We are a small firm that builds dredging gear to order, usually one machine for one town or water company.
Our customers want silt out of flooded culverts and large pipes without draining them or sending in divers, so we need an underwater tracked pipe cleaning robot, worked from the bank.

1. Forty a year, at a works cost of no more than €45,000 each without the shore equipment.
2. 800 mm class: the collecting head is 800 mm wide. It clears 10 m³ of settled silt an hour, packed silt included. Stones up to 40 mm go out with the slurry, and bigger ones must not break anything.
3. It sends 100 m³/h of slurry through 50 m of our customers' 102 mm hose, to a bank 5 m above the water.
4. It works 20 m down, to IP68.
5. It passes a gate 1,000 mm wide and works under 1,200 mm of headroom.
6. It weighs 600 kg at most and hangs from a lorry crane on a four-leg sling.
7. It puts no more than 20 kPa on the silt, travels at 15 m/min and climbs a 20° ramp.
8. It lifts its head with 50 kg of silt inside, and clears a 150 mm step with it.
9. The shore gives oil at 280 bar, 50 L/min, switched ashore; oil at 160 bar, 50 L/min; water at 20 bar, 120 L/min; and 110 V DC, 10 A. The lines must stay clear of the tracks.
10. The operator steers by video. The stop button or a lost supply halts all motion and holds the head where it is. A leak is reported.
11. The pump's wear parts can be changed in the customer's yard with hand tools.
12. We are a plate and welding shop with a few machine tools. Our mill takes pieces up to 500 mm long, and castings come from outside.

# The design

**What the limits ask**

1. I size for 600 kg, which is 5.9 kN, and for 0.2 MPa of water at 20 m. In a 102 mm hose, 100 m³/h runs at 3.4 m/s. Friction over 50 m is about 0.02 × 50 / 0.102 × 3.4² / 19.6 = 5.8 m, so with the bank the pump must give about 11 m.

**Moving the slurry**

2. The pump rides on the head. A pump ashore would have to suck those 11 m, and the atmosphere gives about 10.

3. It stands upright. From its foot to the motor's end it is about 395 mm long, and only 188 mm lie between its axis and the hull's nose, so it can't lie lengthwise. The headroom allows the height.

4. The impeller is 164 mm across and turns at 2,600 r/min, a tip speed of 22 m/s. Half of u²/g is 25 m at no flow. An 18 mL/rev bent-axis motor uses 47 of the 50 L/min. Its 62 N m need 62 × 62.8 / 18 = 216 bar before losses, out of 280. Thrust is at most 0.25 MPa on the shroud, 5.3 kN; a double-row angular-contact bearing takes it, and balance holes reduce it.

**Feeding the pump from 800 mm**

5. Two flights of opposite hand, 190 mm across at 140 mm pitch, bring silt to two paddles in the middle. At 80 r/min they sweep 35 m³/h when full, so a third full is enough.

6. Four crescent bars guard the suction, 40 mm apart. They run the way the paddles sweep, with no cross edge for a stone to sit on. The paddles pass the two inner bars by 5 mm.

7. The auger's motor sits over the hood and drives by chain. On the auger's end it would reach 564 mm from the middle; with 437 mm on the other side that is 1,001 mm before its fittings, too wide for the gate. The 14:11 chain turns 369 N m into 470, of which about 450 reach the auger after losses. At the 450 N m peak it pulls 7.9 kN of the 60 that break it. That pull, 25.5 mm outside the bearing's middle, puts 48 MPa in the 35 mm journal. Two fit bolts carry the torque at 66 MPa of shear. A jam opens the motor's relief valve, and the operator then reverses the auger.

8. Packed silt is loosened by four 4 mm nozzles. The shore's 120 L/min leaves them at 40 m/s.

**Lifting the head**

9. Two 40 mm cylinders pull on levers of 196 to 216 mm over the travel, from 10° below level to 25° above. The rod side gives 766 mm² × 16 MPa = 12.3 kN each, so about 4.8 kN m together at the shorter lever, before friction. Some 125 kg of head and 50 kg of silt need about 0.75 kN m. The rest breaks the head out of packed silt. The 25 mm pins see 13 MPa in double shear.

**Staying on top of the silt**

10. The tracks are 180 mm wide with 936 mm between end wheels: 5.9 kN on 0.337 m² is 17.5 kPa on average. Without ballast the head would put the weight about 160 mm ahead of the tracks' middle, a sixth of their length, and so double the pressure at the front to about 31 kPa. Four steel plates on the tail's end, 62 kg in all and 1.09 m behind that middle, bring the weight back to 27 mm ahead of it. They load the tail's root with 0.39 kN m, about 17 MPa.

11. Each track has a bought motor, gearbox and brake in one unit. One turn takes 464 mL and moves 792 mm, so 10 L/min gives 17 m/min. The ramp needs 2 kN. Each drive can pull 950 N m / 0.126 m = 7.5 kN, so the tracks slip before the motors stall.

12. The idler gives way by 16 mm on a spring set to 4.1 kN, which takes up 90 J. The whole machine at full speed carries 24 J.

**Keeping valves and electronics dry**

13. The valves ride in the robot. Ashore, four functions would need eight long hoses; here two feed them all.

14. The hull stands on posts over the tracks. Between them the travel drives leave only 324 mm.

15. It is 6 mm S355. Ribs every 190 mm bring the floor to 0.2 × 182² / (2 × 6²) = 92 MPa; without them it would span 724 mm and yield. Frames carry the load on up the walls. The 8 mm hatch sees at most 184 MPa, reckoned as a strip across its 280 mm opening.

16. The valve tray is 424 × 272 mm and goes through the 432 × 280 mm opening fully built, so it is wired and tested on the bench.

**Lines and stopping**

17. Oil, water and cable connect at the stern. A tail leads them out half a metre behind the tracks. The slurry hose, about 120 mm thick, lies in an open hoop at the stern, 170 mm wide and closed by a lashing. Its seat is 781 mm up, about 30 mm over the highest oil elbow. Behind the tail, a stocking grip on the tail's eye takes the hose's drag, which would otherwise use up the slack for the lift. Tracks, lift and auger together use 46 L/min of the second circuit.

18. When power goes, the valves centre, the track brakes close and check valves lock the cylinders. The pump stops when the shore cuts its oil, so the stop button and a lost supply must trip that circuit too. An optical probe near the hull's floor reports water or oil.

**Making forty a year for the price**

- Frame, hull, hood and auger are laser-cut plate and sawn section, folded, rolled or pressed, and welded. This needs little tooling and suits the shop.
- The lip is in two 392 mm lengths to fit the mill.
- Only the volute, pedestal and impeller are sand cast. Their hollow and curved shapes would cost more to fabricate, and a pattern is cheap enough at this volume. They get draft, and stock on machined faces.
- Shafts, seal carriers and housings are turned; running seats on the shafts are ground.
- Bores for pins, bushes and auger stubs are finished after welding, which pulls plates out of line.
- Travel drives, tracks, rollers, cylinders, valves, bearings, seals, lamps and camera are bought.
- Painted steel is used in general, and stainless for screws, pins and seal parts.

**Assembly and service**

1. Weld the frame, hull, hood and auger; leak-test the hull; paint.
2. Set the recoil springs on the bench; slide in yokes and idlers; fit rollers, drives and sprockets.
3. Lay the hoses in the hull, lower the tray and connect it. Bolt the hull to its posts, then fit tracks and side plates.
4. Put the auger in the hood, push a bearing cartridge through each cheek into its tube, and bolt them. Add motor and chain, close the case and fill it with oil.
5. Build the pump and screw it to the hood's duct.
6. Pin on cylinders and head, connect the hoses and close the hatch. Weigh the robot on floor scales, screw the ballast to the tail, and only then hang the robot from its sling and test it in a tank.

For pump service the motor comes off first, by four screws. Six more free the pedestal with the impeller and, once the slurry hose is off, another four the volute and its wear plate.

**Check against the brief**

1. Cost: not costed; bought parts, castings and shop hours must be priced against the €45,000 before release. Plate construction, few castings and bought drives serve it.
2. Width: met, 800 mm over the cheeks, 784 mm inside. Grid: met, 40 mm in all three gaps; the duct is 132 mm wide inside, as the walls of one of 130 would trim the side gaps by 1 mm. Silt rate, and jams by bigger stones: to be tested.
3. Discharge: to be tested; 25 m at no flow against 11 m needed.
4. Depth: to be tested. I estimate 250 MPa at the frames' edges, in S355.
5. Gate: met, 896 mm from chain case to bearing cap; a jet hose bows slightly further. Headroom: met by the robot alone at 10° of lift, about 870 mm. Full lift raises the motor by about 25 mm more; the hose loop there is to be measured, and so is the bend of the slurry hose, which leaves the pump upward at about 610 mm.
6. Mass: estimated at 530 kg before ballast and hoop and about 595 with them, to be weighed. Four M16 sockets take the sling, 78 mm behind the tracks' middle and 112 mm ahead of it, round the ballasted weight. Without ballast the weight lies ahead of them all, so the robot may hang only with it on. If two legs carry everything at 30°, each bears 3.4 kN.
7. Ground pressure: met under water, where the silt lies, with the head empty. The hull's 0.12 m³ carries 120 of the 595 kg, which leaves 13.8 kPa on average and the weight 35 mm ahead of the tracks' middle, so 13.8 × (1 + 6 × 35 / 936) = 17 kPa at the front. Before buoyancy it is 17.3 kPa on average and 20.3 at the front. Mass and centre are estimated, so the robot is to be weighed before the ballast goes on. If it would pass 600 kg, one plate stays off, and M10 × 80 screws replace those of 100 mm, which would no longer clamp and would stick out into the umbilical's way; that saves 16 kg, but brings the front to about 20 kPa under water, with nothing to spare. With 50 kg of silt lifted, which at 1.8 t/m³ still weighs 22 kg under water, 0.8 m ahead, the front takes 14.5 × (1 + 6 × 69 / 936) = 21 kPa: missed. The ballast must sit further back, on a longer tail. The peak is to be tested. Speed: met, 17 m/min. Ramp: met for torque; grip to be tested.
8. Lift: met for cylinder force at both ends of travel; the arms, at an estimated 300 MPa with full cylinder force, are to be tested. Step: met, the head's lowest point rises to about 180 mm.
9. Supplies: met for oil flow, 47 of 50 L/min for the pump and 46 of 50 on the second circuit, and for current, 2.5 of 10 A. The nozzles need about 8 of the water's 20 bar before losses; pressures are to be confirmed under load. Lines: the tail keeps them off the tracks going ahead; reversing is to be tested. The slurry hose is led back over the middle by its hoop and held at the tail by its grip; this, and its slack over the whole lift, are to be tested too.
10. Video: provided for going ahead, to be tested; for steering in reverse a second camera, at the stern, must be added. Stop and leak report: provided, to be tested. If the 110 V fails, the shore must cut the pump's oil; that trip isn't in the model yet and is to be agreed with the buyer.
11. Pump wear parts: met, with a hexagon key for fourteen M8 screws and a spanner for the impeller's M10.
12. Shop limits: met for the lip, 392 of the mill's 500 mm, and for the castings, which come from outside. Not shown for the 728 mm auger tube and the bores finished in the welded frame, hull and head; how they are machined must be settled first.

Weak spots I accept:
- The lip, grid and flights are welded, so they are cut off when worn.
- The cast-iron volute has no liner.
- A stone can wedge in the 25 mm between flight and hood; then the auger must be reversed.
- The beam's legs beside the idler bend under side knocks, by an estimated 1.4 mm at the tip.

design.py (build123d, millimetres) builds the pieces and their assembly, and ends with product, the parts list, where each made piece names the folder of its shop programs. Its other words: bodies: what moves as one, the first standing still; joins: how the copies of a body hold; joints: a tree, each at 0 in the pose drawn; stops: copies that meet at the end of a range; loops: pins that close a linkage; couples: gears, screws, belts and cables; rolls: how it runs on the floor; springs: their two ends; cables: drawn only; order: each copy with the way it comes from, and how far; show: about six seconds of the product at work; along: threaded on before the wire is fixed; yearly: how many are made in a year; spec: the ratings, loads, sizes and flows of such a product; drives: what moves each axis; tools: tool points with their payload; tolerances: datums, sizes and fits that matter, by piece. Part 1 of 5:

FILE: design.py
"""Underwater tracked pipe cleaning robot, 800 mm class. x forward, y to its left, z up."""
from functools import cache
from math import acos, asin, atan2, cos, degrees, hypot, pi, radians, sin, sqrt, tan

from build123d import *


# ---- Threads
CLEAR = {3: 3.4, 4: 4.5, 5: 5.5, 6: 6.6, 8: 9, 10: 11, 16: 17.5}
SUNK = 2.24  # an ISO 10642 head, to its thread
COARSE = {3: 0.5, 4: 0.7, 5: 0.8, 6: 1, 8: 1.25, 10: 1.5, 12: 1.75, 16: 2}
PORT, PORT_PITCH, PORT_DEPTH, STUD_END_L = 20.955, 1.814, 15, 12  # ISO 228 G1/2
FINE = 1.5  # pitch of glands and plugs
THIN_WASHER = 1.6  # ISO 7089 M8

# ---- Tracks: rubber track 180 x 72 x 37
TRACK_Y, TRACK_W, TRACK_PITCH, TRACK_LINKS = 328, 180, 72, 37
BELT_IN, BELT_OUT, LUG_H = 114, 128, 15
HORN_H, HORN_Y, HORN_W, SPROCKET_HOLE = 20, 13, 14, (36, 24)
AXLE_Z = BELT_OUT + LUG_H
SPROCKET_TEETH, SPROCKET_T, SPROCKET_TIP = 11, 20, 130
WHEELBASE = (TRACK_LINKS - SPROCKET_TEETH) / 2 * TRACK_PITCH
DRIVE_X, IDLER_X = -WHEELBASE / 2, WHEELBASE / 2
DRIVE_SPIGOT, DRIVE_FLANGE, DRIVE_PCD, DRIVE_SCREWS = 140, 184, 165, 6
DRIVE_PORTS, DRIVE_LEAN = [(x, 42, -148) for x in (-22, 22)], 60  # the ports lean forward
ROLLER_D, ROLLER_L, ROLLER_WAIST, ROLLER_GROOVE, ROLLER_X = 100, 118, 56, 58, (-190, 0, 190)
ROLLER_Z = AXLE_Z - BELT_IN + ROLLER_D / 2
IDLER_HUB, IDLER_L, IDLER_RIM, IDLER_WEB = 72, 98, 22, 12
WHEEL_AXLE, WHEEL_COLLAR = 20, (54, 16)  # the collars hold the floating face seals
SKID, SKID_T, SKID_RAMP = (260, 63), 12, 50  # carries the upper run, 2 mm under it

# ---- Undercarriage
BEAM_T, BEAM_R, BEAM_W, BEAM_Z, BEAM_X, BEAM_WEB_END = 6, 14, 136, (60, 192), (-315, 540), 485
IDLER_SLOT, IDLER_SLOT_X = 40, 295  # the web runs on at both sides of the idler, as a flange to each leg
BEAM_IN = BEAM_W - 2 * BEAM_T
BEAM_FIT = 0.6  # the axle screws draw the beam's legs in by this
BOX = (80, 60, 5)  # hollow section of cross beams and rear posts
CROSS_X, CROSS_Z = (390, -170), 135
CROSS_L = 2 * TRACK_Y - BEAM_W
MOTOR_PLATE_T, MOTOR_PLATE_R, MOTOR_PLATE_L, BEAM_END_T = 20, 100, 235, 10
YOKE_T, YOKE_H, YOKE_BACK, YOKE_BAR, YOKE_PLAY = 10, 36, 143, (56, 15), 0.5
YOKE_GAP = BEAM_IN - 2 * (YOKE_T + YOKE_PLAY)
YOKE_RAIL, YOKE_RAIL_X = 10, (330, 500)  # square bar
TENSION_X, TENSION_T, TENSION_SCREW, TENSION_NUT, SPRING_NUT = 50, 16, (16, 300), 14.8, 8  # the idler goes 35 back, and 31 free the track
TENSION_Z = AXLE_Z + 6  # the spring clears the front roller's treads
SPANNER_WINDOW, SPANNER_Z = (32, 66), TENSION_Z - 20  # a 24 mm spanner swings 35 degrees in it
SPRING_WIRE, SPRING_D, SPRING_COILS, SPRING_FREE, SPRING_L = 12, 62, 9, 196, 174  # 188 N/mm, set to 4.1 kN
RECOIL, SEAT_T = 16, 6  # the idler gives way by this much before the spring's seats meet
SIDE_T, SIDE_X, SIDE_Z, SIDE_FOLD, SIDE_GAP = 3, (-240, 552), (100, 245), 24, 14
SIDE_SLOT, SIDE_SCREWS = (75, 218, 66, 22), [(-200, 140), (150, 140), (520, 140)]
POST_T, POST_W, POST_Y, POST_GAP, REAR_POST_Y = 15, 60, 196, 22, 180
PAD, PAD_T, FOOT_T, PAD_HOLES = (130, 84), 10, 15, [(-47, -22), (-47, 22)]
PADS = [(x, s * y) for x, y in ((CROSS_X[0] - 27, POST_Y), (CROSS_X[1] - 25, REAR_POST_Y)) for s in (-1, 1)]
EYE_T, EYE_R, EYE_HOLE, EYE_Y = 12, 25, 24, 90  # towing eyes

# ---- Hull: origin under the middle of its floor
HULL_X, HULL_Z, HULL_L, HULL_W, HULL_T, HULL_R = -5, 433, 880, 736, 6, 10
KNEE, DECK_Z, SLOPE = 132, 210, 35  # inside faces
RUN = (DECK_Z - KNEE) / tan(radians(SLOPE))
SLOPE_L = (DECK_Z - KNEE) / sin(radians(SLOPE))
HULL_IN = (HULL_L / 2 - HULL_T, HULL_W / 2 - HULL_T)
DECK_TOP = DECK_Z + HULL_T
RIB_T, RIB_H, RIB_TAPER, RIB_X = 8, 70, 110, [(k - 1.5) * 190 for k in range(4)]
SIDE_FRAME_D, SIDE_FRAME_FOOT = 60, 110  # over each end of each rib
HATCH_X, HATCH, HATCH_T, HATCH_RIM, FRAME_T, GASKET_T = -42, (528, 376), 8, 48, 25, 2
HATCH_PITCH, HATCH_COUNT = (96, 82), (6, 5)
HATCH_HOLES = [((i - (HATCH_COUNT[0] - 1) / 2) * HATCH_PITCH[0], (j - (HATCH_COUNT[1] - 1) / 2) * HATCH_PITCH[1])
               for i in range(HATCH_COUNT[0]) for j in range(HATCH_COUNT[1]) if i in (0, HATCH_COUNT[0] - 1) or j in (0, HATCH_COUNT[1] - 1)]
HOIST_D, HOIST_H, HOIST_THREAD, HOIST_TAP, HOIST_Y = 36, 40, 16, 28, 222  # sockets for a crane's four hoist rings, flush in the deck
HOIST_AT = [(x + (RIB_T + HOIST_D) / 2, s * HOIST_Y) for x in RIB_X[1:3] for s in (-1, 1)]  # on the side frames, round the centre of weight in air and in water
TAIL_W, TAIL_Z, TAIL_L, TAIL_EAR, TAIL_T, TAIL_R = 120, (20, 127), 690, 105, 4, 5
TAIL_SLOT, TAIL_PLATE_T, FAIRLEAD, TAIL_EYE_UP = (380, 230, 76), 10, (88, 66), 40
HOOP, HOOP_T, HOOP_Z, HOOP_POST_T = (60, 170, 85), 6, 342, 10  # the slurry hose's: along it, across it inside, and its height
BALLAST_X, BALLAST_W, BALLAST_NOTCH, BALLAST_T, BALLAST_COUNT = (505, 795), 380, 100, 20, 4  # along the tail, behind its slot
BALLAST_HOLES = [(x, y) for x in (525, 665) for y in (-38, 38)]
SMALL, MEDIUM, LARGE = 18, 22, 30  # the threads of ISO 8434-1 unions 12L, 15L and 20S
LIFT_HOSE, THIN, MID, BIG = 13, 16, 22, 25  # hoses DN6, DN10, DN12 and DN16
HOSE = {SMALL: THIN, MEDIUM: MID, LARGE: BIG}
AUGER_PORTS, LIFT_PORTS = [(-162, 95), (-120, 95)], [(150, 40), (205, 90)]  # the lift's: piston side and rod side
NOSE_WALL_PORTS = AUGER_PORTS + [(s * y, z) for s in (-1, 1) for y, z in LIFT_PORTS]
NOSE_SLOPE_PORTS, NOSE_DRAIN = [(-130, 45), (265, 45)], (50, 45)
STERN_SLOPE_PORTS = [(-25, 58), (-160, 58)]  # the pump motor's own lines
STERN_PORTS, STERN_DRAIN, STERN_SOCKET, STERN_VALVE = [(250, 60), (-250, 60)], (-110, 100), (120, 70), (-320, 70)  # the valve bank's lines, and the rest
SOCKET_THREAD, SOCKET_BOSS, SOCKET_RING = 16, (44, 8), (20, 2)  # the umbilical socket's stud, its faced boss and its O-ring
FLOOR_PORTS = [(-325, y) for y in (-210, -160, 160, 210)]  # right track A B, left track A B
LAMP_Y, LAMP_V, LAMP_GLAND = (-226, -240), 80, (-170, 104)  # front and rear
LAMP_D, LAMP_BODY, LAMP_FOOT, LAMP_PIVOT, LAMP_RISE, BRACKET_T = 112, 60, 62, 28, 34, 4
CAMERA_AT, CAMERA_D, CAMERA_L, CAMERA_Z = (-180, 222), 56, 80, 128
CAMERA_STUDS, CAMERA_GLAND, CAMERA_POST_T = (-40, -76), (-140, 222), 6
PIPE_D, PIPE_WALL, PIPE_R, PIPE_V, PIPE_FRONT, PIPE_TURN = 25, 3, 50, 35, 405, -257
PIPE_BACK, TEE_Y, TEE_L = (-335, 245, 241), 58, 70
CLAMP, CLAMP_PITCH, CLAMP_GAP, CLAMP_X = (56, 21, 20), 40, 1, 75
HANDSET_AT, HANDSET_TURN = (12, -8), 44

# ---- In the hull
STUD_D, STUD_H = 24, 12
TRAY, TRAY_T = (424, 272), 5
TRAY_SCREWS = [(x, y) for x in (-198, 198) for y in (-124, 124)]
MANIFOLD, MANIFOLD_X, STATION = (252, 80, 78), 80, 48
*STATION_X, FEED_X = [(k - 2) * STATION for k in range(5)]  # right track, left track, lift, auger; then the inlet and the relief valve
VALVE_SCREWS = [(-15.5, -20.25), (-16.25, 20.25), (16.25, 20.25), (15.5, -20.25)]  # ISO 4401-03 face
VALVE_P, VALVE_T, VALVE_A, VALVE_B, VALVE_BORE = (10.4, 1.25), (-10.4, 1.25), (0, -7.55), (0, 9.95), 7  # 21.5, 21.5, 12.7 and 30.2 from the first screws
WORK_PORT_Z, GALLERY_D, FEED_D = 60, 14, 12
GALLERY_P, GALLERY_T = (-7, 38), (13, 16)
RELIEF_ROOM, RELIEF_NOSE, CROSS_PLUG, PORT_PLUG, PLUG_L, PLUG_TAP = (19.15, 25), 32, 12, 16, 8, 11
MANIFOLD_SCREWS = [(x, y) for x in (-72, 72) for y in (-28, 30)]
EBOX, EBOX_X, EBOX_WALL, EBOX_LID, EBOX_BOSS = (136, 180, 50), -144, 3, 6, 10
EBOX_FEET = [(x, y) for x in (-30, 30) for y in (-100, 100)]
EBOX_CORNERS = [(x, y) for x in (-62, 62) for y in (-84, 84)]
EBOX_GLAND_Z, GLAND_X = 17, [(k - 2) * 22 for k in range(5)]
BOARD, BOARD_T = (118, 136), 1.6
BOARD_HOLES = [(x, y) for x in (-33, 33) for y in (-43, 43)]
CONVERTER_AT, RAIL_AT, UNIT_PITCH, PROBE_AT, EARTH_AT = (70, -92), (70, 92), 130, (-52, 118), (190, 80)

# ---- Lift
PIVOT, LIFT, LIFT_RANGE = (CROSS_X[0], 325), 10, (-10, 25)  # degrees over level
PIN_D, PIN_PLAY, PIN_GRIP, BUSH_D, BUSH_FLANGE = 25, 0.1, 2 * POST_T + POST_GAP, 32, (42, 3)
ARM_T, LUG_T, LUG_R, LUG_GAP = 15, 10, 25, 32
ARM_RIB, ARM_TOE, ARM_TOE_ANGLE = 26, 6, 108  # the arms run on round the hood as ribs
CYLINDER_Y, CYLINDER_PIN = 280, (478, 522)
BARREL_D, BARREL_L, BORE, ROD_D, EYE_D, STROKE = 50, 220, 40, 25, 44, 130
CYLINDER_PORTS = (48, 188)

# ---- Head: origin on the auger's axis, level
AUGER_AT = (412, -167)  # from the pivot
HOOD_W, HOOD_R, HOOD_T, CHEEK_T, CHEEK_X, WELD_LAND = 800, 125, 5, 8, 88, 6
HOOD_IN = HOOD_W - 2 * CHEEK_T
FLOOR_SLOPE, FLOOR_L, ROOF_L, LIP = 14, 108, 76, (50, 6, 14)
WINDOW, GRID_GAP, GRID_T, GRID_BARS, GRID_R, GRID_ENDS = (146, 218), 40, 6, 4, 96, (104, 254)  # the suction grid passes 40 mm, and the pump a little more
ROD_PIN = (-67, 139)
DUCT_W, DUCT_T, DUCT_R, DUCT_BACK, DUCT_FLOOR = 132, 5, 6, -244, -96
BAR_AT, BAR_L, NOZZLE_Y, NOZZLE_L, NOZZLE_D, NOZZLE_DIP, BAR_CLAMP_Y = (106, 141), 720, (-309, -103, 103, 309), 52, 16, 48, 210
BAR_BRACKET = (45, 5, 68)
FLIGHT_D, FLIGHT_PITCH, FLIGHT_T, FLIGHT_START, FLIGHT_HALVES, FLIGHT_TURN = 190, 140, 6, 80, 4, 114
TUBE_D, TUBE_BORE, TUBE_L = 50, 35, 728
STUB_D, STUB_SEAT, STUB_FIT, STUB_IN, STUB_COLLAR = 35, 36, 0.02, 270, (44, 3)  # the stubs are ground to g6, and the tube's ends bored to H7
FIT_BOLT, FIT_SHANK, IDLE_HOLE = (10, 70), (11, 49), 15  # DIN 609; the idle stub's wide hole lets the tube float by 2 either way
FIT_BOLTS = [(330, 180), (295, 90), (-330, 180)]  # along the auger from its middle, and the head's angle: two drive it, and one turns the idle stub
PADDLE, PADDLE_T, PADDLE_DIP = (110, 66), 10, 38
AUGER_BEARING, BEARING_Y = (35, 72, 17), 398  # 6207, and its inner face
AUGER_SEAL, SEAL_RAMP, SEAL_GAP = (45, 58, 21), (61.6, 3.5, 10), 2  # floating face seal; its seats' mouth, land and angle, and the gap between them
CARRIER_D, CARRIER_T, SPACER_D, LABYRINTH = 72, 5, 42, 1
HOUSING_D, HOUSING_FLANGE, HOUSING_T, HOUSING_IN, HOUSING_PCD, HOUSING_BOSS, HOUSING_WALL = 84, 128, 10, 26, 106, (82, 21), 3
CAP_T, CAP_POCKET, CAP_PLUG = 27, 17, (0, 30)  # the left bearing's oil is filled to this plug
CHAIN_PITCH, CHAIN_ROLLER, CHAIN_LINKS, CHAIN_Y, CHAIN_T, CHAIN_TEETH = 25.4, 15.88, 30, 432, 16, (14, 11)  # ISO 606 16B-1: 7.5 kN of its 60
TOOTH_RELIEF, TOOTH_SIDE_R = 0.13 * CHAIN_PITCH, CHAIN_PITCH  # ISO 606 tooth sides, which lead the chain on
HUB_D, HEX_SEAT, MOTOR_HUB_L, MOTOR_SHAFT, KEY = 43, 30, 39, 32, (10, 8, 45)  # a hexagon on the auger, a DIN 6885 key on the motor
MOTOR_Z, MOTOR_SPIGOT, MOTOR_SPIGOT_L, MOTOR_PCD, MOTOR_FLANGE, MOTOR_FLANGE_T = 222, 82.55, 6.35, 106.4, 104, 16  # SAE J744 A flange, with four plain holes
TAKE_UP, SHAFT_SLOT = (-1, 12), 42  # the motor's travel, which takes up 3 % of wear in the chain
HUB_NOSE = (SHAFT_SLOT - 3, 3)  # the motor sprocket's hub is turned down where it nears the cheek
SLIDE_W, SLIDE_T, SLIDE_STUDS, SLIDE_RING = 160, 12, [(x, z) for x in (-66, 66) for z in (-24, 18)], (73, 3)
JACK_AT, JACK_BOSS = (STUD_D / 2, SLIDE_T + 10 - HOOD_IN / 2), 26  # the screw that lifts the motor
MOTOR_PORTS, MOTOR_DRAIN = [(-17, 52, -116), (17, 52, -136)], (20, -12, -164)
CASE_Z, CASE_R, CASE_T, CASE_FACE_T, CASE_H, CASE_RIM, CASE_RIM_T, CASE_EAR = 228, 74, 2, 5, 46, 6, 6, 80
CASE_SCREWS = [(0, CASE_Z + CASE_EAR), (0, -CASE_EAR)] + [(x, z) for x in (CASE_EAR, -CASE_EAR) for z in (20, 170)]
CASE_PLUGS = [(0, 292), (-23, -62)]  # to fill it under its roof and to drain it, through the cheek
BLADDER, BLADDER_Z, BLADDER_VENT = (60, 46), 130, (-14, 14)  # between the chain's runs; its hollow stud opens to the water over the hood

# ---- Pump: origin on its axis, under the volute
PUMP_AT, PUMP_FLANGE_D, PUMP_FLANGE_T, EYE_BORE = (-179, 176), 220, 12, 100
VOLUTE_H, VOLUTE_R, VOLUTE_TUBE, VOLUTE_WALL, VOLUTE_BOSS, VOLUTE_BORE, DRAFT = 116, 130, 45, 8, 105, 168, 2
PUMP_PCD, PUMP_SCREWS, FOOT_ANGLES = 190, 6, (68, 112, 248, 292)
OUTLET_AT, OUTLET_BORE, OUTLET_SCREW, OUTLET_FLANGE, OUTLET_T, OUTLET_H = (76, 160), 90, 45, 110, 8, 100
WEAR_T, WEAR_RIM, WEAR_DOWEL, DOWEL_AT = 20, (174, 5), (6, 16), (48, 48)
IMPELLER_D, IMPELLER_Z, SHROUD, IMPELLER_HUB, VANES, VANE_T = 164, (21, 94), 8, (46, 56, 96), 4, 8
BALANCE_PCD, BALANCE_HOLE = 70, 8  # they ease the thrust, and let the air out from under the seal
PEDESTAL_Z, PEDESTAL_BASE, PEDESTAL_HUMP, PEDESTAL_NECK, PEDESTAL_TOP = (97, 230), 12, 140, 94, (96, 22)
PUMP_BEARING, THRUST_BEARING, PUMP_BEARING_Z = (30, 62, 16), (40, 80, 30.2), (143, 186)  # 6206 and 3208
SEAL_SHAFT, SEAL_SEAT, SEAL_Z, OIL_ROOM = 28, (43, 7), (109, 133), 100  # EN 12756; the two pairs of faces run in oil
AIR_RING_D, AIR_RING_W, AIR_RING_H = 72, 16, 6  # a groove in the oil room's roof keeps air over the plug's hole, for the oil to expand into
BAIL_AT, BAIL_LUG, BAIL_EYE, BAIL_WIRE, BAIL = (57, 218), 16, 4.5, 4, (104, 60)  # the lug's place, width and hole; the bail's wire, and its width and height over the corners
COVER_D, COVER_T, COVER_PCD = 138, 8, 120
PUMP_SHAFT_END, PUMP_KEY, PUMP_MOTOR_KEY = 25, (8, 7, 36), (8, 7, 32)
PUMP_SPIGOT, PUMP_MOTOR_PCD, MOTOR_BEND, MOTOR_KNEE, MOTOR_HEAD = 80, 103, 25, 76, 84  # ISO 3019-2 flange of size 80


# ================================================================ Sketches and features
UP = (Align.CENTER, Align.CENTER, Align.MIN)
DOWN = (Align.CENTER, Align.CENTER, Align.MAX)
FLIP = Rot(180, 0, 0)
POINT, JIG_POINT = tan(radians(20)), tan(radians(31))  # heights of 140 and 118 degree drill points, to their radius


def polar(r, angle, x=0, y=0):
    return x + r * cos(radians(angle)), y + r * sin(radians(angle))


def ring(pcd, count, start=0):
    return [polar(pcd / 2, start + 360 * k / count) for k in range(count)]


def rounded(points, closed=True):
    """Lines through (point, radius) corners, with a tangent arc at each radius."""
    edges, ends = [], []
    for k, (p, r) in enumerate(points):
        a, b = (points[k - 1][0] - p).normalized(), (points[(k + 1) % len(points)][0] - p).normalized()
        half = radians(a.get_angle(b)) / 2
        ends.append((p + a * (r / tan(half)), p + (a + b).normalized() * (r / sin(half) - r), p + b * (r / tan(half))) if r else (p, p, p))
    for k, (start, mid, end) in enumerate(ends):
        if points[k][1]:
            edges.append(Edge.make_three_point_arc(start, mid, end))
        following = ends[(k + 1) % len(ends)][0]
        if (closed or k < len(ends) - 1) and (following - end).length > 1e-6:
            edges.append(Edge.make_line(end, following))
    return Wire(edges)


def outline(*corners):
    """A flat sketch through (x, y) or (x, y, corner radius), facing +Z."""
    face = Face(rounded([(Vector(c[0], c[1]), c[2] if len(c) > 2 else 0) for c in corners]))
    return face if face.normal_at().Z > 0 else -face


def bent(path, t, r):
    """The section of a sheet that lies on the right of the path, bent to the inside radius r."""
    p = [Vector(*q) for q in path]
    ways = [(b - a).normalized() for a, b in zip(p, p[1:])]
    near, far = [], []
    for k, q in enumerate(p):
        a, b = ways[max(k - 1, 0)], ways[min(k, len(ways) - 1)]
        out = q + (Vector(a.Y, -a.X) + Vector(b.Y, -b.X)) * (t / (1 + a.dot(b)))
        inner, outer = (0, 0) if k in (0, len(ways)) else (r, r + t) if a.cross(b).Z > 0 else (r + t, r)
        near.append((q.X, q.Y, inner))
        far.append((out.X, out.Y, outer))
    return outline(*near, *far[::-1])


def turned(*profile):
    """A half section of (radius, z) corners, for revolve about Z."""
    return Plane.XZ * outline(*profile)


def cut_at(places, section):
    """Takes the revolved section away at one place or at several."""
    with Locations(*(places if isinstance(places, list) else [places])):
        add(Solid.revolve(section, 360, Axis.Z), mode=Mode.SUBTRACT)


def bore(places, d, depth, cone=0):
    """Holes down each place's -Z; cone is the height of the drill's point."""
    cut_at(places, turned((0, 0), (d / 2, 0), (d / 2, -depth), (0, -depth - cone)))


def tap_drill_depth(depth, pitch):
    return depth + 1.5 * pitch + 0.2


def tapped(places, d, depth, pitch=None):
    """Blind threads down each place's -Z, drilled 1.5 pitches deeper."""
    pitch = pitch or COARSE[d]
    core, end = (d - pitch) / 2, tap_drill_depth(depth, pitch)
    cut_at(places, turned((0, 0), (d / 2, 0), (d / 2, -depth), (core, -depth), (core, -end), (0, -end - core * POINT)))


def sunk(places, d, depth):
    """Clearance holes down each place's -Z, countersunk for ISO 10642 heads."""
    head, r = SUNK * d / 2, CLEAR[d] / 2
    cut_at(places, turned((0, 0), (head, 0), (r, r - head), (r, -depth), (0, -depth)))


def holes(points, d):
    """Round holes in the sketch being drawn."""
    with Locations(*points):
        Circle(d / 2, mode=Mode.SUBTRACT)


def facing(at, way, x=None):
    """A place with its Z along the way."""
    return Location(Plane(at, x, way) if x else Plane(at, z_dir=way))


def keyway(bore_d, key, start, length):
    """DIN 6885 slot in a hub, on its +X side."""
    with Locations((0, 0, start)):
        Box(key_top(bore_d, key) + 0.3, key[0], length, align=(Align.MIN, Align.CENTER, Align.MIN), mode=Mode.SUBTRACT)


def key_floor(shaft_d, key):
    return shaft_d / 2 - key[1] / 2 - 0.5


def key_top(shaft_d, key):
    return key_floor(shaft_d, key) + key[1]


def key_slot(shaft_d, key, z):
    """The outline of a key that lies along Z on the +X side of a shaft."""
    x, r = key[2] / 2, key[0] / 2
    return Plane((key_floor(shaft_d, key), 0, z), (0, 0, 1), (1, 0, 0)) * outline((-x, -r, r), (x, -r, r), (x, r, r), (-x, r, r))


def slope(half, turn=0, u=0, v=0, n=0):
    """A place on the outside of one of the hull's slopes: u across, v up it from the knee, n off it."""
    return Rot(0, 0, turn) * Pos(half, 0, KNEE) * Rot(0, SLOPE, 0) * Rot(0, 0, 90) * Pos(u, v, HULL_T + n)


def wall(turn, u, z, n=0):
    """A place on the outside of the hull's front (0) or rear (180) wall."""
    return Rot(0, 0, turn) * facing((HULL_L / 2 + n, u, z), (1, 0, 0), (0, 1, 0))


def floor_point(along, out=0):
    """A point on the underside of the hood's floor, measured from where it leaves the roll."""
    return polar(along, -FLOOR_SLOPE, *polar(HOOD_R + out, -90 - FLOOR_SLOPE))


def eye(centre, r, a, b):
    """A round end about the centre, with tangents to a and b; a, centre, b run anticlockwise."""
    touch = [polar(r, degrees(atan2(p[1] - centre[1], p[0] - centre[0]) + s * acos(r / hypot(p[0] - centre[0], p[1] - centre[1]))), *centre) for p, s in ((a, 1), (b, -1))]
    add(outline(a, *touch, b))
    with Locations(centre):
        Circle(r)


def plate(face, t):
    with BuildPart() as piece:
        extrude(face, t, dir=(0, 0, 1))
    return piece.part


def sleeve(inside, outside, length):
    with BuildPart() as piece:
        with BuildSketch():
            Circle(outside / 2)
            Circle(inside / 2, mode=Mode.SUBTRACT)
        extrude(amount=length)
    return piece.part


def hexagon(across, z0, z1):
    """A chamfered hexagon along Z."""
    with BuildPart(mode=Mode.PRIVATE) as piece:
        with BuildSketch(Plane.XY.offset(z0)):
            RegularPolygon(across / 2, 6, major_radius=False)
        extrude(amount=z1 - z0)
        a, b, c = across / 2 - 0.2, across * 0.6, across * 0.06
        revolve(turned((0, z0), (a, z0), (b, z0 + c), (b, z1 - c), (a, z1), (0, z1)), Axis.Z, mode=Mode.INTERSECT)
    return piece.part


# ================================================================ Undercarriage
@cache
def make_track_beam():
    """A channel, open below, that carries the rollers and guides the idler's yoke."""
    half, low, top = BEAM_IN / 2, BEAM_Z[0], BEAM_Z[1] - BEAM_T
    with BuildPart() as piece:
        extrude(Plane.YZ.offset(BEAM_X[0]) * bent([(half, low), (half, top), (-half, top), (-half, low)], BEAM_T, BEAM_R), BEAM_X[1] - BEAM_X[0], dir=(1, 0, 0))
        with BuildSketch(Plane.XZ):
            add(outline((BEAM_WEB_END, top - BEAM_R - 8, 8), (BEAM_X[1], top - BEAM_R - 8), (BEAM_X[1], BEAM_Z[1] + 1), (BEAM_WEB_END, BEAM_Z[1] + 1)))
            add(outline((BEAM_X[1] - 90, low), (BEAM_X[1], low), (BEAM_X[1], low + 50)))
            with Locations(*[(x, ROLLER_Z) for x in ROLLER_X]):
                Circle(CLEAR[10] / 2)
            with Locations(*SIDE_SCREWS):
                Circle(6 / 2)
            with Locations(*[(TENSION_X + TENSION_T / 2 + s * (TENSION_T / 2 + 2 + SPANNER_WINDOW[0] / 2), SPANNER_Z) for s in (-1, 1)]):  # one for each tension nut
                RectangleRounded(*SPANNER_WINDOW, 4)
        extrude(amount=BEAM_W, both=True, mode=Mode.SUBTRACT)
        with BuildSketch(Plane.XY.offset(top)):
            with Locations((BEAM_X[1], 0)):
                SlotOverall(2 * (BEAM_X[1] - IDLER_SLOT_X), IDLER_SLOT)
        extrude(amount=BEAM_T, mode=Mode.SUBTRACT)
    return piece.part


def box_section(length):
    with BuildPart() as piece:
        with BuildSketch():
            RectangleRounded(BOX[0], BOX[1], 2 * BOX[2])
            RectangleRounded(BOX[0] - 2 * BOX[2], BOX[1] - 2 * BOX[2], BOX[2], mode=Mode.SUBTRACT)
        extrude(amount=length)
        bore(facing((0, -BOX[1] / 2, 30), (0, -1, 0)), 8, BOX[2] + 1)  # vent and drain
    return piece.part


POST_H = HULL_Z - FOOT_T - PAD_T - CROSS_Z - BOX[1] / 2


@cache
def make_cross_beam():
    return box_section(CROSS_L)


@cache
def make_rear_post():
    return box_section(POST_H)


@cache
def make_front_post():
    """Two of these make the fork for a lift arm; origin at the pivot."""
    foot = CROSS_Z + BOX[1] / 2 - PIVOT[1]
    with BuildPart() as piece:
        with BuildSketch():
            add(outline((-POST_W / 2, foot), (POST_W / 2, foot), (POST_W / 2 + 12, 0, 60), (POST_W / 2, foot + POST_H), (-POST_W / 2 - 20, foot + POST_H), (-POST_W / 2 - 12, 0, 60)))
            holes([(0, 0)], PIN_D)
        extrude(amount=POST_T)
    return piece.part


def pad(t, hole):
    with BuildPart() as piece:
        with BuildSketch():
            RectangleRounded(*PAD, 8)
            holes(PAD_HOLES, hole)
        extrude(amount=t)
    return piece.part


@cache
def make_post_pad():
    return pad(PAD_T, 12)


@cache
def make_hull_foot():
    return pad(FOOT_T, 10)


def lug(reach, r, hole, t):
    """A round-ended lug that stands on x = -reach; origin at its hole."""
    with BuildPart() as piece:
        with BuildSketch():
            add(outline((-reach, -r), (r, -r, r), (r, r, r), (-reach, r)))
            holes([(0, 0)], hole)
        extrude(amount=t)
    return piece.part


@cache
def make_towing_eye():
    return lug(EYE_R + 5, EYE_R, EYE_HOLE, EYE_T)


@cache
def make_motor_plate():
    """Pilots the travel drive; origin on the sprocket's axis."""
    low, top = BEAM_Z[0] + 10 - AXLE_Z, BEAM_Z[1] - BEAM_R - 2 * BEAM_T - AXLE_Z
    with BuildPart() as piece:
        with BuildSketch():
            Circle(MOTOR_PLATE_R)
            add(outline((0, low - 20), (130, low, 40), (MOTOR_PLATE_L, low, 8), (MOTOR_PLATE_L, top, 8), (140, top, 40), (0, top + 70)))
            holes([(0, 0)], DRIVE_SPIGOT)
            holes(ring(DRIVE_PCD, DRIVE_SCREWS, 30), CLEAR[10])
        extrude(amount=MOTOR_PLATE_T)
    return piece.part


def beam_inside(low, z=AXLE_Z):
    """The room in the beam from its top down to `low`, seen from the height z."""
    half, top = (BEAM_IN - BEAM_FIT) / 2, BEAM_Z[1] - BEAM_T - z
    return outline((-half, low), (half, low), (half, top, BEAM_R), (-half, top, BEAM_R))


@cache
def make_beam_end():
    """Ties the beam's legs together where the motor plate pulls on one of them."""
    return plate(beam_inside(BEAM_Z[0] + 10 - AXLE_Z), BEAM_END_T)


@cache
def make_tension_plate():
    """Closes the beam; the tension screw is set in it by a nut on either side. Origin on the screw."""
    with BuildPart() as piece:
        with BuildSketch():
            add(beam_inside(-38, TENSION_Z))
            holes([(0, 0)], CLEAR[TENSION_SCREW[0]])
        extrude(amount=TENSION_T)
    return piece.part


@cache
def make_yoke_arm():
    """Origin on the idler's axis; the screw's head is sunk, so that the arm slides in the beam."""
    back, r = -YOKE_BACK - YOKE_BAR[1], YOKE_H / 2
    with BuildPart() as piece:
        extrude(outline((back, -r), (r + 4, -r, 5), (r + 4, r, 5), (back, r)), YOKE_T)
        sunk(Pos(0, 0, YOKE_T), 10, YOKE_T)
    return piece.part


@cache
def make_yoke_bar():
    """The spring holds it against the tension screw's head."""
    with BuildPart() as piece:
        with BuildSketch():
            RectangleRounded(YOKE_GAP, YOKE_BAR[0], 4)
            holes([(0, 0)], CLEAR[TENSION_SCREW[0]])
        extrude(amount=YOKE_BAR[1])
    return piece.part


@cache
def make_yoke_rail():
    """One lies over and one under each arm of the yoke."""
    with BuildPart() as piece:
        Box(YOKE_RAIL_X[1] - YOKE_RAIL_X[0], YOKE_RAIL, YOKE_RAIL, align=(Align.MIN, Align.CENTER, Align.CENTER))
    return piece.part


SEAT_L = SEAT_T + (SPRING_L - RECOIL) / 2


@cache
def make_spring_seat():
    """Its spigot guides the spring, and stops on its twin's."""
    r, spigot, way = SPRING_D / 2, SPRING_D / 2 - SPRING_WIRE - 1, CLEAR[TENSION_SCREW[0]] / 2
    with BuildPart() as piece:
        revolve(turned((way, 0), (r, 0), (r, SEAT_T), (spigot, SEAT_T), (spigot, SEAT_L - 2), (spigot - 2, SEAT_L), (way, SEAT_L)), Axis.Z)
    return piece.part


@cache
def make_recoil_spring():
    return sleeve(SPRING_D - 2 * SPRING_WIRE, SPRING_D, SPRING_L)


@cache
def make_track_skid():
    """Stands on the beam, between the track's guide horns."""
    half, high = SKID[0] / 2, SKID[1]
    return plate(outline((-half, 0), (half, 0), (half, high - 20, 10), (half - SKID_RAMP, high, 60), (SKID_RAMP - half, high, 60), (-half, high - 20, 10)), SKID_T)


@cache
def make_track_sprocket():
    """Its teeth drive the steel cores between the track's holes."""
    with BuildPart() as piece:
        with BuildSketch():
            Circle(BELT_IN)
            with PolarLocations(0, SPROCKET_TEETH):
                add(outline((BELT_IN - 6, -16), (SPROCKET_TIP, -7, 4), (SPROCKET_TIP, 7, 4), (BELT_IN - 6, 16)))
            holes([(0, 0)], DRIVE_SPIGOT)
            holes(ring(DRIVE_PCD, DRIVE_SCREWS), CLEAR[10])
        extrude(amount=SPROCKET_T)
    return piece.part


@cache
def make_right_side_plate():
    """Covers the wheels; its top edge is folded in. Its inner face lies on y = 0."""
    top, nose = SIDE_Z[1] - SIDE_T, SIDE_X[1] - 56
    with BuildPart() as piece:
        extrude(Plane.YZ.offset(SIDE_X[0]) * bent([(SIDE_FOLD, top), (0, top), (0, SIDE_Z[0])], SIDE_T, SIDE_T), SIDE_X[1] - SIDE_X[0], dir=(1, 0, 0))
        with BuildSketch(Plane.XZ):
            add(outline((nose, SIDE_Z[1]), (nose, top - 8), (SIDE_X[1], top - 56), (SIDE_X[1], SIDE_Z[1])))
            with Locations(SIDE_SLOT[:2]):
                SlotOverall(*SIDE_SLOT[2:])
            with Locations(*SIDE_SCREWS):
                Circle(7 / 2)
        extrude(amount=SIDE_FOLD, both=True, mode=Mode.SUBTRACT)
    return piece.part


@cache
def make_left_side_plate():
    with BuildPart() as piece:
        add(mirror(make_right_side_plate(), Plane.XZ, mode=Mode.PRIVATE))
    return piece.part


@cache
def make_side_spacer():
    return sleeve(CLEAR[6], 20, SIDE_GAP)


# ================================================================ Hull
KNEE_BEND = HULL_R * tan(radians(90 - SLOPE) / 2)  # from the knee to either end of its bend
MITRE = KNEE_BEND * cos(radians(SLOPE))


def mitre(half, turn, across):
    """Cuts both ends of a slope back to the hull's ridges."""
    for s in (-1, 1):
        corner = outline((s * (across - MITRE), KNEE_BEND), (s * (across + 10), KNEE_BEND), (s * (across + 10), SLOPE_L), (s * (across - RUN), SLOPE_L))
        extrude(slope(half, turn) * corner, HULL_T + 1, both=True, mode=Mode.SUBTRACT)


@cache
def make_hull_tub():
    """Floor, side walls and side slopes in one piece."""
    y = HULL_IN[1]
    with BuildPart() as piece:
        section = bent([(RUN - y, DECK_Z), (-y, KNEE), (-y, HULL_T), (y, HULL_T), (y, KNEE), (y - RUN, DECK_Z)], HULL_T, HULL_R)
        extrude(Plane.YZ * section, HULL_L / 2, both=True)
        with Locations(*[(s * (HULL_IN[0] - MITRE + 10), 0, KNEE - KNEE_BEND) for s in (-1, 1)]):
            Box(20, HULL_W + 2, DECK_Z, align=UP, mode=Mode.SUBTRACT)
        for turn in (90, -90):
            mitre(y, turn, HULL_IN[0])
        bore([Pos(*at, HULL_T) for at in FLOOR_PORTS], SMALL + 0.5, HULL_T)
    return piece.part


@cache
def make_floor_rib():
    """Welded under the floor, which bears 13 tonnes of water at the rated depth."""
    end = HULL_IN[1] - HULL_R
    return plate(outline((-end, 0), (-end, -10), (RIB_TAPER - end, -RIB_H, 30), (end - RIB_TAPER, -RIB_H, 30), (end, -10), (end, 0)), RIB_T)


@cache
def make_side_frame():
    """Takes a rib's load from the floor up the wall and the slope to the hatch frame."""
    y, top = HULL_IN[1], FRAME[1] / 2 + 0.2
    foot, edge = y - SIDE_FRAME_FOOT, y - SIDE_FRAME_D
    return plate(outline((foot, HULL_T), (y, HULL_T, HULL_R), (y, KNEE, HULL_R), (y - RUN, DECK_Z), (top, DECK_Z), (top, DECK_Z - 16),
                         (edge, KNEE - 6, 60), (edge, HULL_T + 40, 30), (foot, HULL_T + 10)), RIB_T)


def hull_end(on_wall, on_slope):
    """An end wall with its slope; the holes are ((u, v), diameter)."""
    x, y = HULL_IN
    with BuildPart() as piece:
        extrude(Plane.XZ * bent([(x, HULL_T), (x, KNEE), (x - RUN, DECK_Z)], HULL_T, HULL_R), y, both=True)
        fillet(piece.edges().filter_by(Axis.X).group_by(Axis.Z)[0], HULL_R)
        mitre(x, 0, y)
        for at, d in on_wall:
            bore(wall(0, *at), d, HULL_T)
        for at, d in on_slope:
            bore(slope(x, 0, *at), d, HULL_T)
    return piece.part


LAMP_GLANDS = [(s * LAMP_GLAND[0], LAMP_GLAND[1]) for s in (1, -1)]


@cache
def make_hull_nose():
    return hull_end([(at, SMALL + 0.5) for at in NOSE_WALL_PORTS],
                    [(at, LARGE + 0.5) for at in NOSE_SLOPE_PORTS] + [(NOSE_DRAIN, SMALL + 0.5), (LAMP_GLANDS[0], 12)])


@cache
def make_hull_stern():
    return hull_end([(at, MEDIUM + 0.5) for at in STERN_PORTS] + [(STERN_DRAIN, SMALL + 0.5), (STERN_VALVE, LARGE + 0.5), (STERN_SOCKET, SOCKET_THREAD + 0.5)],
                    [(at, LARGE + 0.5) for at in STERN_SLOPE_PORTS] + [(LAMP_GLANDS[1], 12)])


FRAME = (HATCH[0] + 4, HATCH[1] + 4)
OPENING = (HATCH[0] - 2 * HATCH_RIM, HATCH[1] - 2 * HATCH_RIM)
FRAME_TAP = 13


@cache
def make_deck():
    with BuildPart() as piece:
        with BuildSketch():
            Rectangle(2 * (HULL_IN[0] - RUN), 2 * (HULL_IN[1] - RUN))
            with Locations((HATCH_X, 0)):
                RectangleRounded(FRAME[0] + 0.3, FRAME[1] + 0.3, 10, mode=Mode.SUBTRACT)
            holes([CAMERA_GLAND], 12)
            holes(HOIST_AT, HOIST_D + 0.3)
        extrude(amount=HULL_T)
    return piece.part


@cache
def make_hoist_socket():
    """Welded into the deck and to a side frame. Its thread is blind; ashore a grub screw takes the hoist ring's place."""
    with BuildPart() as piece:
        Cylinder(HOIST_D / 2, HOIST_H, align=DOWN)
        tapped(Pos(), HOIST_THREAD, HOIST_TAP)
    return piece.part


@cache
def make_socket_boss():
    """Welded all round to the stern; its turned face is the seat of the umbilical socket's O-ring."""
    return sleeve(SOCKET_THREAD + 0.5, *SOCKET_BOSS)


@cache
def make_hatch_frame():
    """Welded in flush with the deck; its threads are blind, so that none leaks."""
    with BuildPart() as piece:
        with BuildSketch():
            RectangleRounded(*FRAME, 10)
            RectangleRounded(*OPENING, 10, mode=Mode.SUBTRACT)
        extrude(amount=FRAME_T)
        tapped([Pos(x, y, FRAME_T) for x, y in HATCH_HOLES], 8, FRAME_TAP)
    return piece.part


@cache
def make_hatch_gasket():
    with BuildPart() as piece:
        with BuildSketch():
            RectangleRounded(*HATCH, 8)
            RectangleRounded(*OPENING, 10, mode=Mode.SUBTRACT)
            holes(HATCH_HOLES, 10)
        extrude(amount=GASKET_T)
    return piece.part


@cache
def make_hatch():
    with BuildPart() as piece:
        with BuildSketch():
            RectangleRounded(*HATCH, 8)
            holes(HATCH_HOLES, 10)
        extrude(amount=HATCH_T)
    return piece.part


@cache
def make_tail():
    """A channel, open below, that leads the umbilical clear of the tracks; it runs along +X from the stern."""
    half, low, top, end = TAIL_W / 2 - TAIL_T, TAIL_Z[0], TAIL_Z[1] - TAIL_T, TAIL_L + TAIL_EAR
    with BuildPart() as piece:
        extrude(Plane.YZ * bent([(half, low), (half, top), (-half, top), (-half, low)], TAIL_T, TAIL_R), end, dir=(1, 0, 0))
        with BuildSketch(Plane.XZ):
            add(outline((TAIL_L, TAIL_Z[1]), (TAIL_L, top - TAIL_R - 2), (end, top - 16, 14), (end, low, 14), (TAIL_L, low), (TAIL_L, 0), (end + 5, 0), (end + 5, TAIL_Z[1])))
            with Locations((TAIL_L - 50, top - 24)):  # for a lashing round the umbilical
                Circle(7)
        extrude(amount=TAIL_W, both=True, mode=Mode.SUBTRACT)
        with BuildSketch(Plane.XY.offset(top)):
            with Locations((TAIL_SLOT[0], 0)):
                RectangleRounded(*TAIL_SLOT[1:], 15)
            with Locations(*BALLAST_HOLES):
                Circle(CLEAR[10] / 2)
        extrude(amount=TAIL_T, mode=Mode.SUBTRACT)
    return piece.part


TAIL_MID = (TAIL_Z[0] + TAIL_Z[1] - TAIL_T) / 2


@cache
def make_tail_plate():
    """The umbilical passes through it, and up through the tail's slot to its couplings on the stern."""
    half, high = TAIL_W / 2 - TAIL_T - 0.2, TAIL_MID - TAIL_Z[0]
    with BuildPart() as piece:
        with BuildSketch():
            add(outline((-half, -high), (half, -high), (half, high, TAIL_R), (-half, high, TAIL_R)))
            with Locations((0, half - FAIRLEAD[0] / 2 + FAIRLEAD[1] / 2 - high)):
                RectangleRounded(*FAIRLEAD, 15, mode=Mode.SUBTRACT)
        extrude(amount=TAIL_PLATE_T)
    return piece.part


@cache
def make_tail_eye():
    """For the shackle of the recovery rope and of the stocking grips on the umbilical and the slurry hose."""
    return make_towing_eye()


@cache
def make_hoop_post():
    """Stands on the right of the tail, clear of the couplings; its origin is on the stern, as the tail's is."""
    return plate(outline((0, 40), (100, 40, 8), (100, 120, 30), (HOOP[0], 220, 60), (HOOP[0], HOOP_Z), (0, HOOP_Z)), HOOP_POST_T)


@cache
def make_hose_hoop():
    """Open above, so that the slurry hose is laid in with its couplings on; a lashing closes it."""
    (length, width, high), t = HOOP, HOOP_T
    half = width / 2
    with BuildPart() as piece:
        extrude(Plane.YZ * bent([(-half, high), (-half, t), (half, t), (half, high)], t, HULL_R), length, dir=(1, 0, 0))
        with BuildSketch(Plane.XZ):
            with Locations((length / 2, high - 18)):
                Circle(7)
        extrude(amount=width, both=True, mode=Mode.SUBTRACT)
    return piece.part


@cache
def make_ballast_plate():
    """Lies on the tail, and is notched round the shackle in its eye."""
    (start, end), half, free = BALLAST_X, BALLAST_W / 2, BALLAST_NOTCH / 2
    with BuildPart() as piece:
        with BuildSketch():
            add(outline((start, -half, 10), (end, -half, 10), (end, -free, 10), (TAIL_L, -free, 10), (TAIL_L, free, 10), (end, free, 10), (end, half, 10), (start, half, 10)))
        extrude(amount=BALLAST_T)
        sunk([Pos(x, y, BALLAST_T) for x, y in BALLAST_HOLES], 10, BALLAST_T)
    return piece.part


@cache
def make_hull_lug():
    """Holds a cylinder's foot on the front wall; origin at the pin."""
    reach = CYLINDER_PIN[0] - HULL_X - HULL_L / 2
    with BuildPart() as piece:
        with BuildSketch():
            eye((0, 0), LUG_R, (-reach, -42), (-reach, 40))
            holes([(0, 0)], PIN_D)
        extrude(amount=LUG_T)
    return piece.part


@cache
def make_lamp_bracket():
    half, r = LAMP_FOOT / 2 + 0.1, 15
    with BuildPart() as piece:
        extrude(Plane.XZ * bent([(-half, LAMP_PIVOT + r), (-half, BRACKET_T), (half, BRACKET_T), (half, LAMP_PIVOT + r)], BRACKET_T, BRACKET_T), r, both=True)
        with BuildSketch(Plane.YZ):
            add(outline((-r, 0), (r, 0), (r, LAMP_PIVOT + r, r), (-r, LAMP_PIVOT + r, r)))
            holes([(0, LAMP_PIVOT)], CLEAR[8])
        extrude(amount=LAMP_FOOT, both=True, mode=Mode.INTERSECT)
    return piece.part


@cache
def make_camera_post():
    t = CAMERA_POST_T
    with BuildPart() as piece:
        extrude(Plane.XZ * bent([(CAMERA_STUDS[1] - 14, t), (-t, t), (-t, CAMERA_Z + 24)], t, HULL_R), 16, both=True)
        for x in CAMERA_STUDS:
            bore(Pos(x, 0, t), CLEAR[8], t)
        for dz in (-14, 14):
            bore(facing((0, 0, CAMERA_Z + dz), (1, 0, 0)), CLEAR[6], t)
    return piece.part


@cache
def make_stud():
    """A tapped boss, welded on so that no screw passes the plate."""
    return sleeve(8, STUD_D, STUD_H)


@cache
def make_jack_boss():
    return sleeve(8, STUD_D, JACK_BOSS)


def pipe_path(side):
    """The corners of a jet pipe, from its front end to the tee."""
    _, y, z = slope(HULL_IN[1], 90, 0, PIPE_V, CLAMP[1]).position
    x, corner, high = PIPE_BACK
    return [Vector(PIPE_FRONT, side * y, z), Vector(PIPE_TURN, side * y, z), Vector(x, side * corner, high), Vector(x, TEE_Y + side * TEE_L / 2, high)]


def jet_pipe(side):
    points = pipe_path(side)
    path = rounded(list(zip(points, (0, PIPE_R, PIPE_R, 0))), closed=False)
    with BuildPart() as piece:
        with BuildSketch(Plane(points[0], z_dir=(1, 0, 0))):
            Circle(PIPE_D / 2)
            Circle(PIPE_D / 2 - PIPE_WALL, mode=Mode.SUBTRACT)
        sweep(path=path)
        bore(facing(points[0], (1, 0, 0)), PORT, PORT_DEPTH)
    return piece.part


@cache
def make_right_jet_pipe():
    return jet_pipe(-1)


@cache
def make_left_jet_pipe():
    return jet_pipe(1)


def clamp_half(hole):
    """Origin on the pipe's axis; the block lies on +Y."""
    with BuildPart() as piece:
        with BuildSketch():
            add(outline((-CLAMP[0] / 2, CLAMP_GAP / 2), (CLAMP[0] / 2, CLAMP_GAP / 2), (CLAMP[0] / 2, CLAMP[1], 2), (-CLAMP[0] / 2, CLAMP[1], 2)))
            holes([(0, 0)], PIPE_D)
        extrude(amount=CLAMP[2])
        for s in (-1, 1):
            bore(facing((s * CLAMP_PITCH / 2, CLAMP[1], CLAMP[2] / 2), (0, 1, 0)), hole, CLAMP[1])
    return piece.part


@cache
def make_clamp_base():
    return clamp_half(6)


@cache
def make_clamp_cap():
    return clamp_half(CLEAR[6])


# ================================================================ In the hull
TRAY_THREADS = [(EBOX_X + x, y) for x, y in EBOX_FEET] + [(x + s * UNIT_PITCH / 2, y) for x, y in (CONVERTER_AT, RAIL_AT) for s in (-1, 1)]


@cache
def make_tray():
    """Carries the valves and the electrics over the floor, and goes in through the hatch with them."""
    with BuildPart() as piece:
        with BuildSketch():
            RectangleRounded(*TRAY, 10)
            holes(TRAY_SCREWS, 10)
            holes([(MANIFOLD_X + x, y) for x, y in MANIFOLD_SCREWS], CLEAR[8])
            holes([*TRAY_THREADS, EARTH_AT], 5)
            holes([PROBE_AT], 12)
        extrude(amount=TRAY_T)
    return piece.part


CROSS_MOUTH, RELIEF_MOUTH = facing((FEED_X, GALLERY_T[0], 0), (0, 0, -1)), Pos(FEED_X, GALLERY_P[0], MANIFOLD[2])
GALLERY_MOUTHS = [facing((s * MANIFOLD[0] / 2, y, z), (s, 0, 0), (0, 1, 0)) for s in (1, -1) for y, z in (GALLERY_P, GALLERY_T)]
WORK_PORTS = [facing((x, s * MANIFOLD[1] / 2, WORK_PORT_Z), (0, s, 0), (1, 0, 0)) for x in STATION_X for s in (-1, 1)]  # A and B of each station
FEED_PORTS = [facing((FEED_X, s * MANIFOLD[1] / 2, z), (0, s, 0), (1, 0, 0)) for s, z in ((-1, GALLERY_P[1]), (1, WORK_PORT_Z))]  # pressure on the right, return on the left


def manifold_drillings():
    """The oil ways, as (mouths, diameter, depth to the drill's shoulder)."""
    length, width, high = MANIFOLD
    ways = [(GALLERY_MOUTHS, GALLERY_D, length / 2 + 1)]
    for k, (_, y) in enumerate((VALVE_A, VALVE_B)):
        ways += [(WORK_PORTS[k::2], 9, width / 2 - abs(y)), ([Pos(x, y, high) for x in STATION_X], VALVE_BORE, high - WORK_PORT_Z)]
    for (dx, port), (y, z) in ((VALVE_P, GALLERY_P), (VALVE_T, GALLERY_T)):
        ways.append(([facing((x + dx, port, high), (0, port - y, high - z)) * Pos(0, 0, 1) for x in STATION_X], VALVE_BORE, hypot(y - port, high - z) + 1))
    # A riser joins the return gallery to its port. The relief valve's nose shuts a hole into the pressure gallery; the room round its neck opens into the return port.
    return ways + [(FEED_PORTS[:1], FEED_D, width / 2 + GALLERY_P[0]), (FEED_PORTS[1:], FEED_D, width / 2 - GALLERY_P[0]), ([CROSS_MOUTH], CROSS_PLUG - FINE, WORK_PORT_Z),
                   ([RELIEF_MOUTH], *RELIEF_ROOM), ([RELIEF_MOUTH], GALLERY_D, high - GALLERY_P[1])]


VALVE_TAP, MANIFOLD_TAP = 10, 17

@cache
def make_manifold():
    """Four ISO 4401-03 stations on one pressure and one return gallery."""
    with BuildPart() as piece:
        Box(*MANIFOLD, align=UP)
        for mouths, d, depth in manifold_drillings():
            bore(mouths, d, depth, d / 2 * JIG_POINT)
        tapped(WORK_PORTS + FEED_PORTS, PORT, PORT_DEPTH, PORT_PITCH)
        tapped(RELIEF_MOUTH, PORT, STUD_END_L + 1, PORT_PITCH)
        tapped(GALLERY_MOUTHS, PORT_PLUG, PLUG_TAP, FINE)
        tapped(CROSS_MOUTH, CROSS_PLUG, PLUG_TAP + 2 * FINE, FINE)
        tapped([Pos(x + dx, y, MANIFOLD[2]) for x in STATION_X for dx, y in VALVE_SCREWS], 5, VALVE_TAP)
        tapped([facing((x, y, 0), (0, 0, -1)) for x, y in MANIFOLD_SCREWS], 8, MANIFOLD_TAP)
    return piece.part


@cache
def make_driver_board():
    with BuildPart() as piece:
        with BuildSketch():
            Rectangle(*BOARD)
            holes(BOARD_HOLES, 3.2)
        extrude(amount=BOARD_T)
    return piece.part


# ================================================================ Lift
ARM_EYE = (-AUGER_AT[0], -AUGER_AT[1])


@cache
def make_lift_arm():
    """It is welded round the hood's back, from the roof to the wear lip."""
    x, z = ARM_EYE
    lip = FLOOR_L + LIP[2] - LIP[0] - 0.2
    under = [(*polar(HOOD_R + ARM_RIB, 222), 120), (*floor_point(-34, ARM_RIB - 6), 120), floor_point(lip, ARM_TOE), floor_point(lip), floor_point(0)]
    over = [polar(HOOD_R + ARM_TOE, ARM_TOE_ANGLE), (*polar(HOOD_R + ARM_RIB / 2, ARM_TOE_ANGLE + 16), 80), (*polar(HOOD_R + ARM_RIB + 6, ARM_TOE_ANGLE + 42), 100)]
    with BuildPart() as piece:
        with BuildSketch():
            add(outline((x - 34, z + 34, 33), (x - 34, z - 24, 40), (x + 62, 22, 70), *under, (0, 0), *over, (x + 106, 84, 50), (x + 26, z + 34, 30)))
            holes([(0, 0)], 2 * HOOD_R)
            holes([ARM_EYE], BUSH_D)
        extrude(amount=ARM_T)
    return piece.part


BUSH_PRESS, BUSH_L = 0.05, 7


@cache
def make_arm_bush():
    r, flange, t = BUSH_D / 2 + BUSH_PRESS / 2, BUSH_FLANGE[0] / 2, BUSH_FLANGE[1]
    with BuildPart() as piece:
        revolve(turned((PIN_D / 2, -BUSH_L), (r - 0.5, -BUSH_L), (r, 0.5 - BUSH_L), (r, 0), (flange, 0), (flange, t), (PIN_D / 2 + 0.5, t), (PIN_D / 2, t - 0.5)), Axis.Z)
    return piece.part


PIN_L, PIN_TAP = PIN_GRIP + 0.5, 19


@cache
def make_pivot_pin():
    r = (PIN_D - PIN_PLAY) / 2
    with BuildPart() as piece:
        revolve(turned((0, -PIN_L), (r - 1, -PIN_L), (r, 1 - PIN_L), (r, 0), (16, 0), (16, 4), (15, 5), (0, 5)), Axis.Z)
        tapped(facing((0, 0, -PIN_L), (0, 0, -1)), 10, PIN_TAP)
    return piece.part


WASHER_T = 4


@cache
def make_end_washer():
    return sleeve(CLEAR[10], 36, WASHER_T)


@cache
def make_hood_lug():
    with BuildPart() as piece:
        with BuildSketch():
            eye(ROD_PIN, LUG_R, polar(HOOD_R - 1, 96), polar(HOOD_R - 1, 146))
            holes([(0, 0)], 2 * HOOD_R)
            holes([ROD_PIN], PIN_D)
        extrude(amount=LUG_T)
    return piece.part
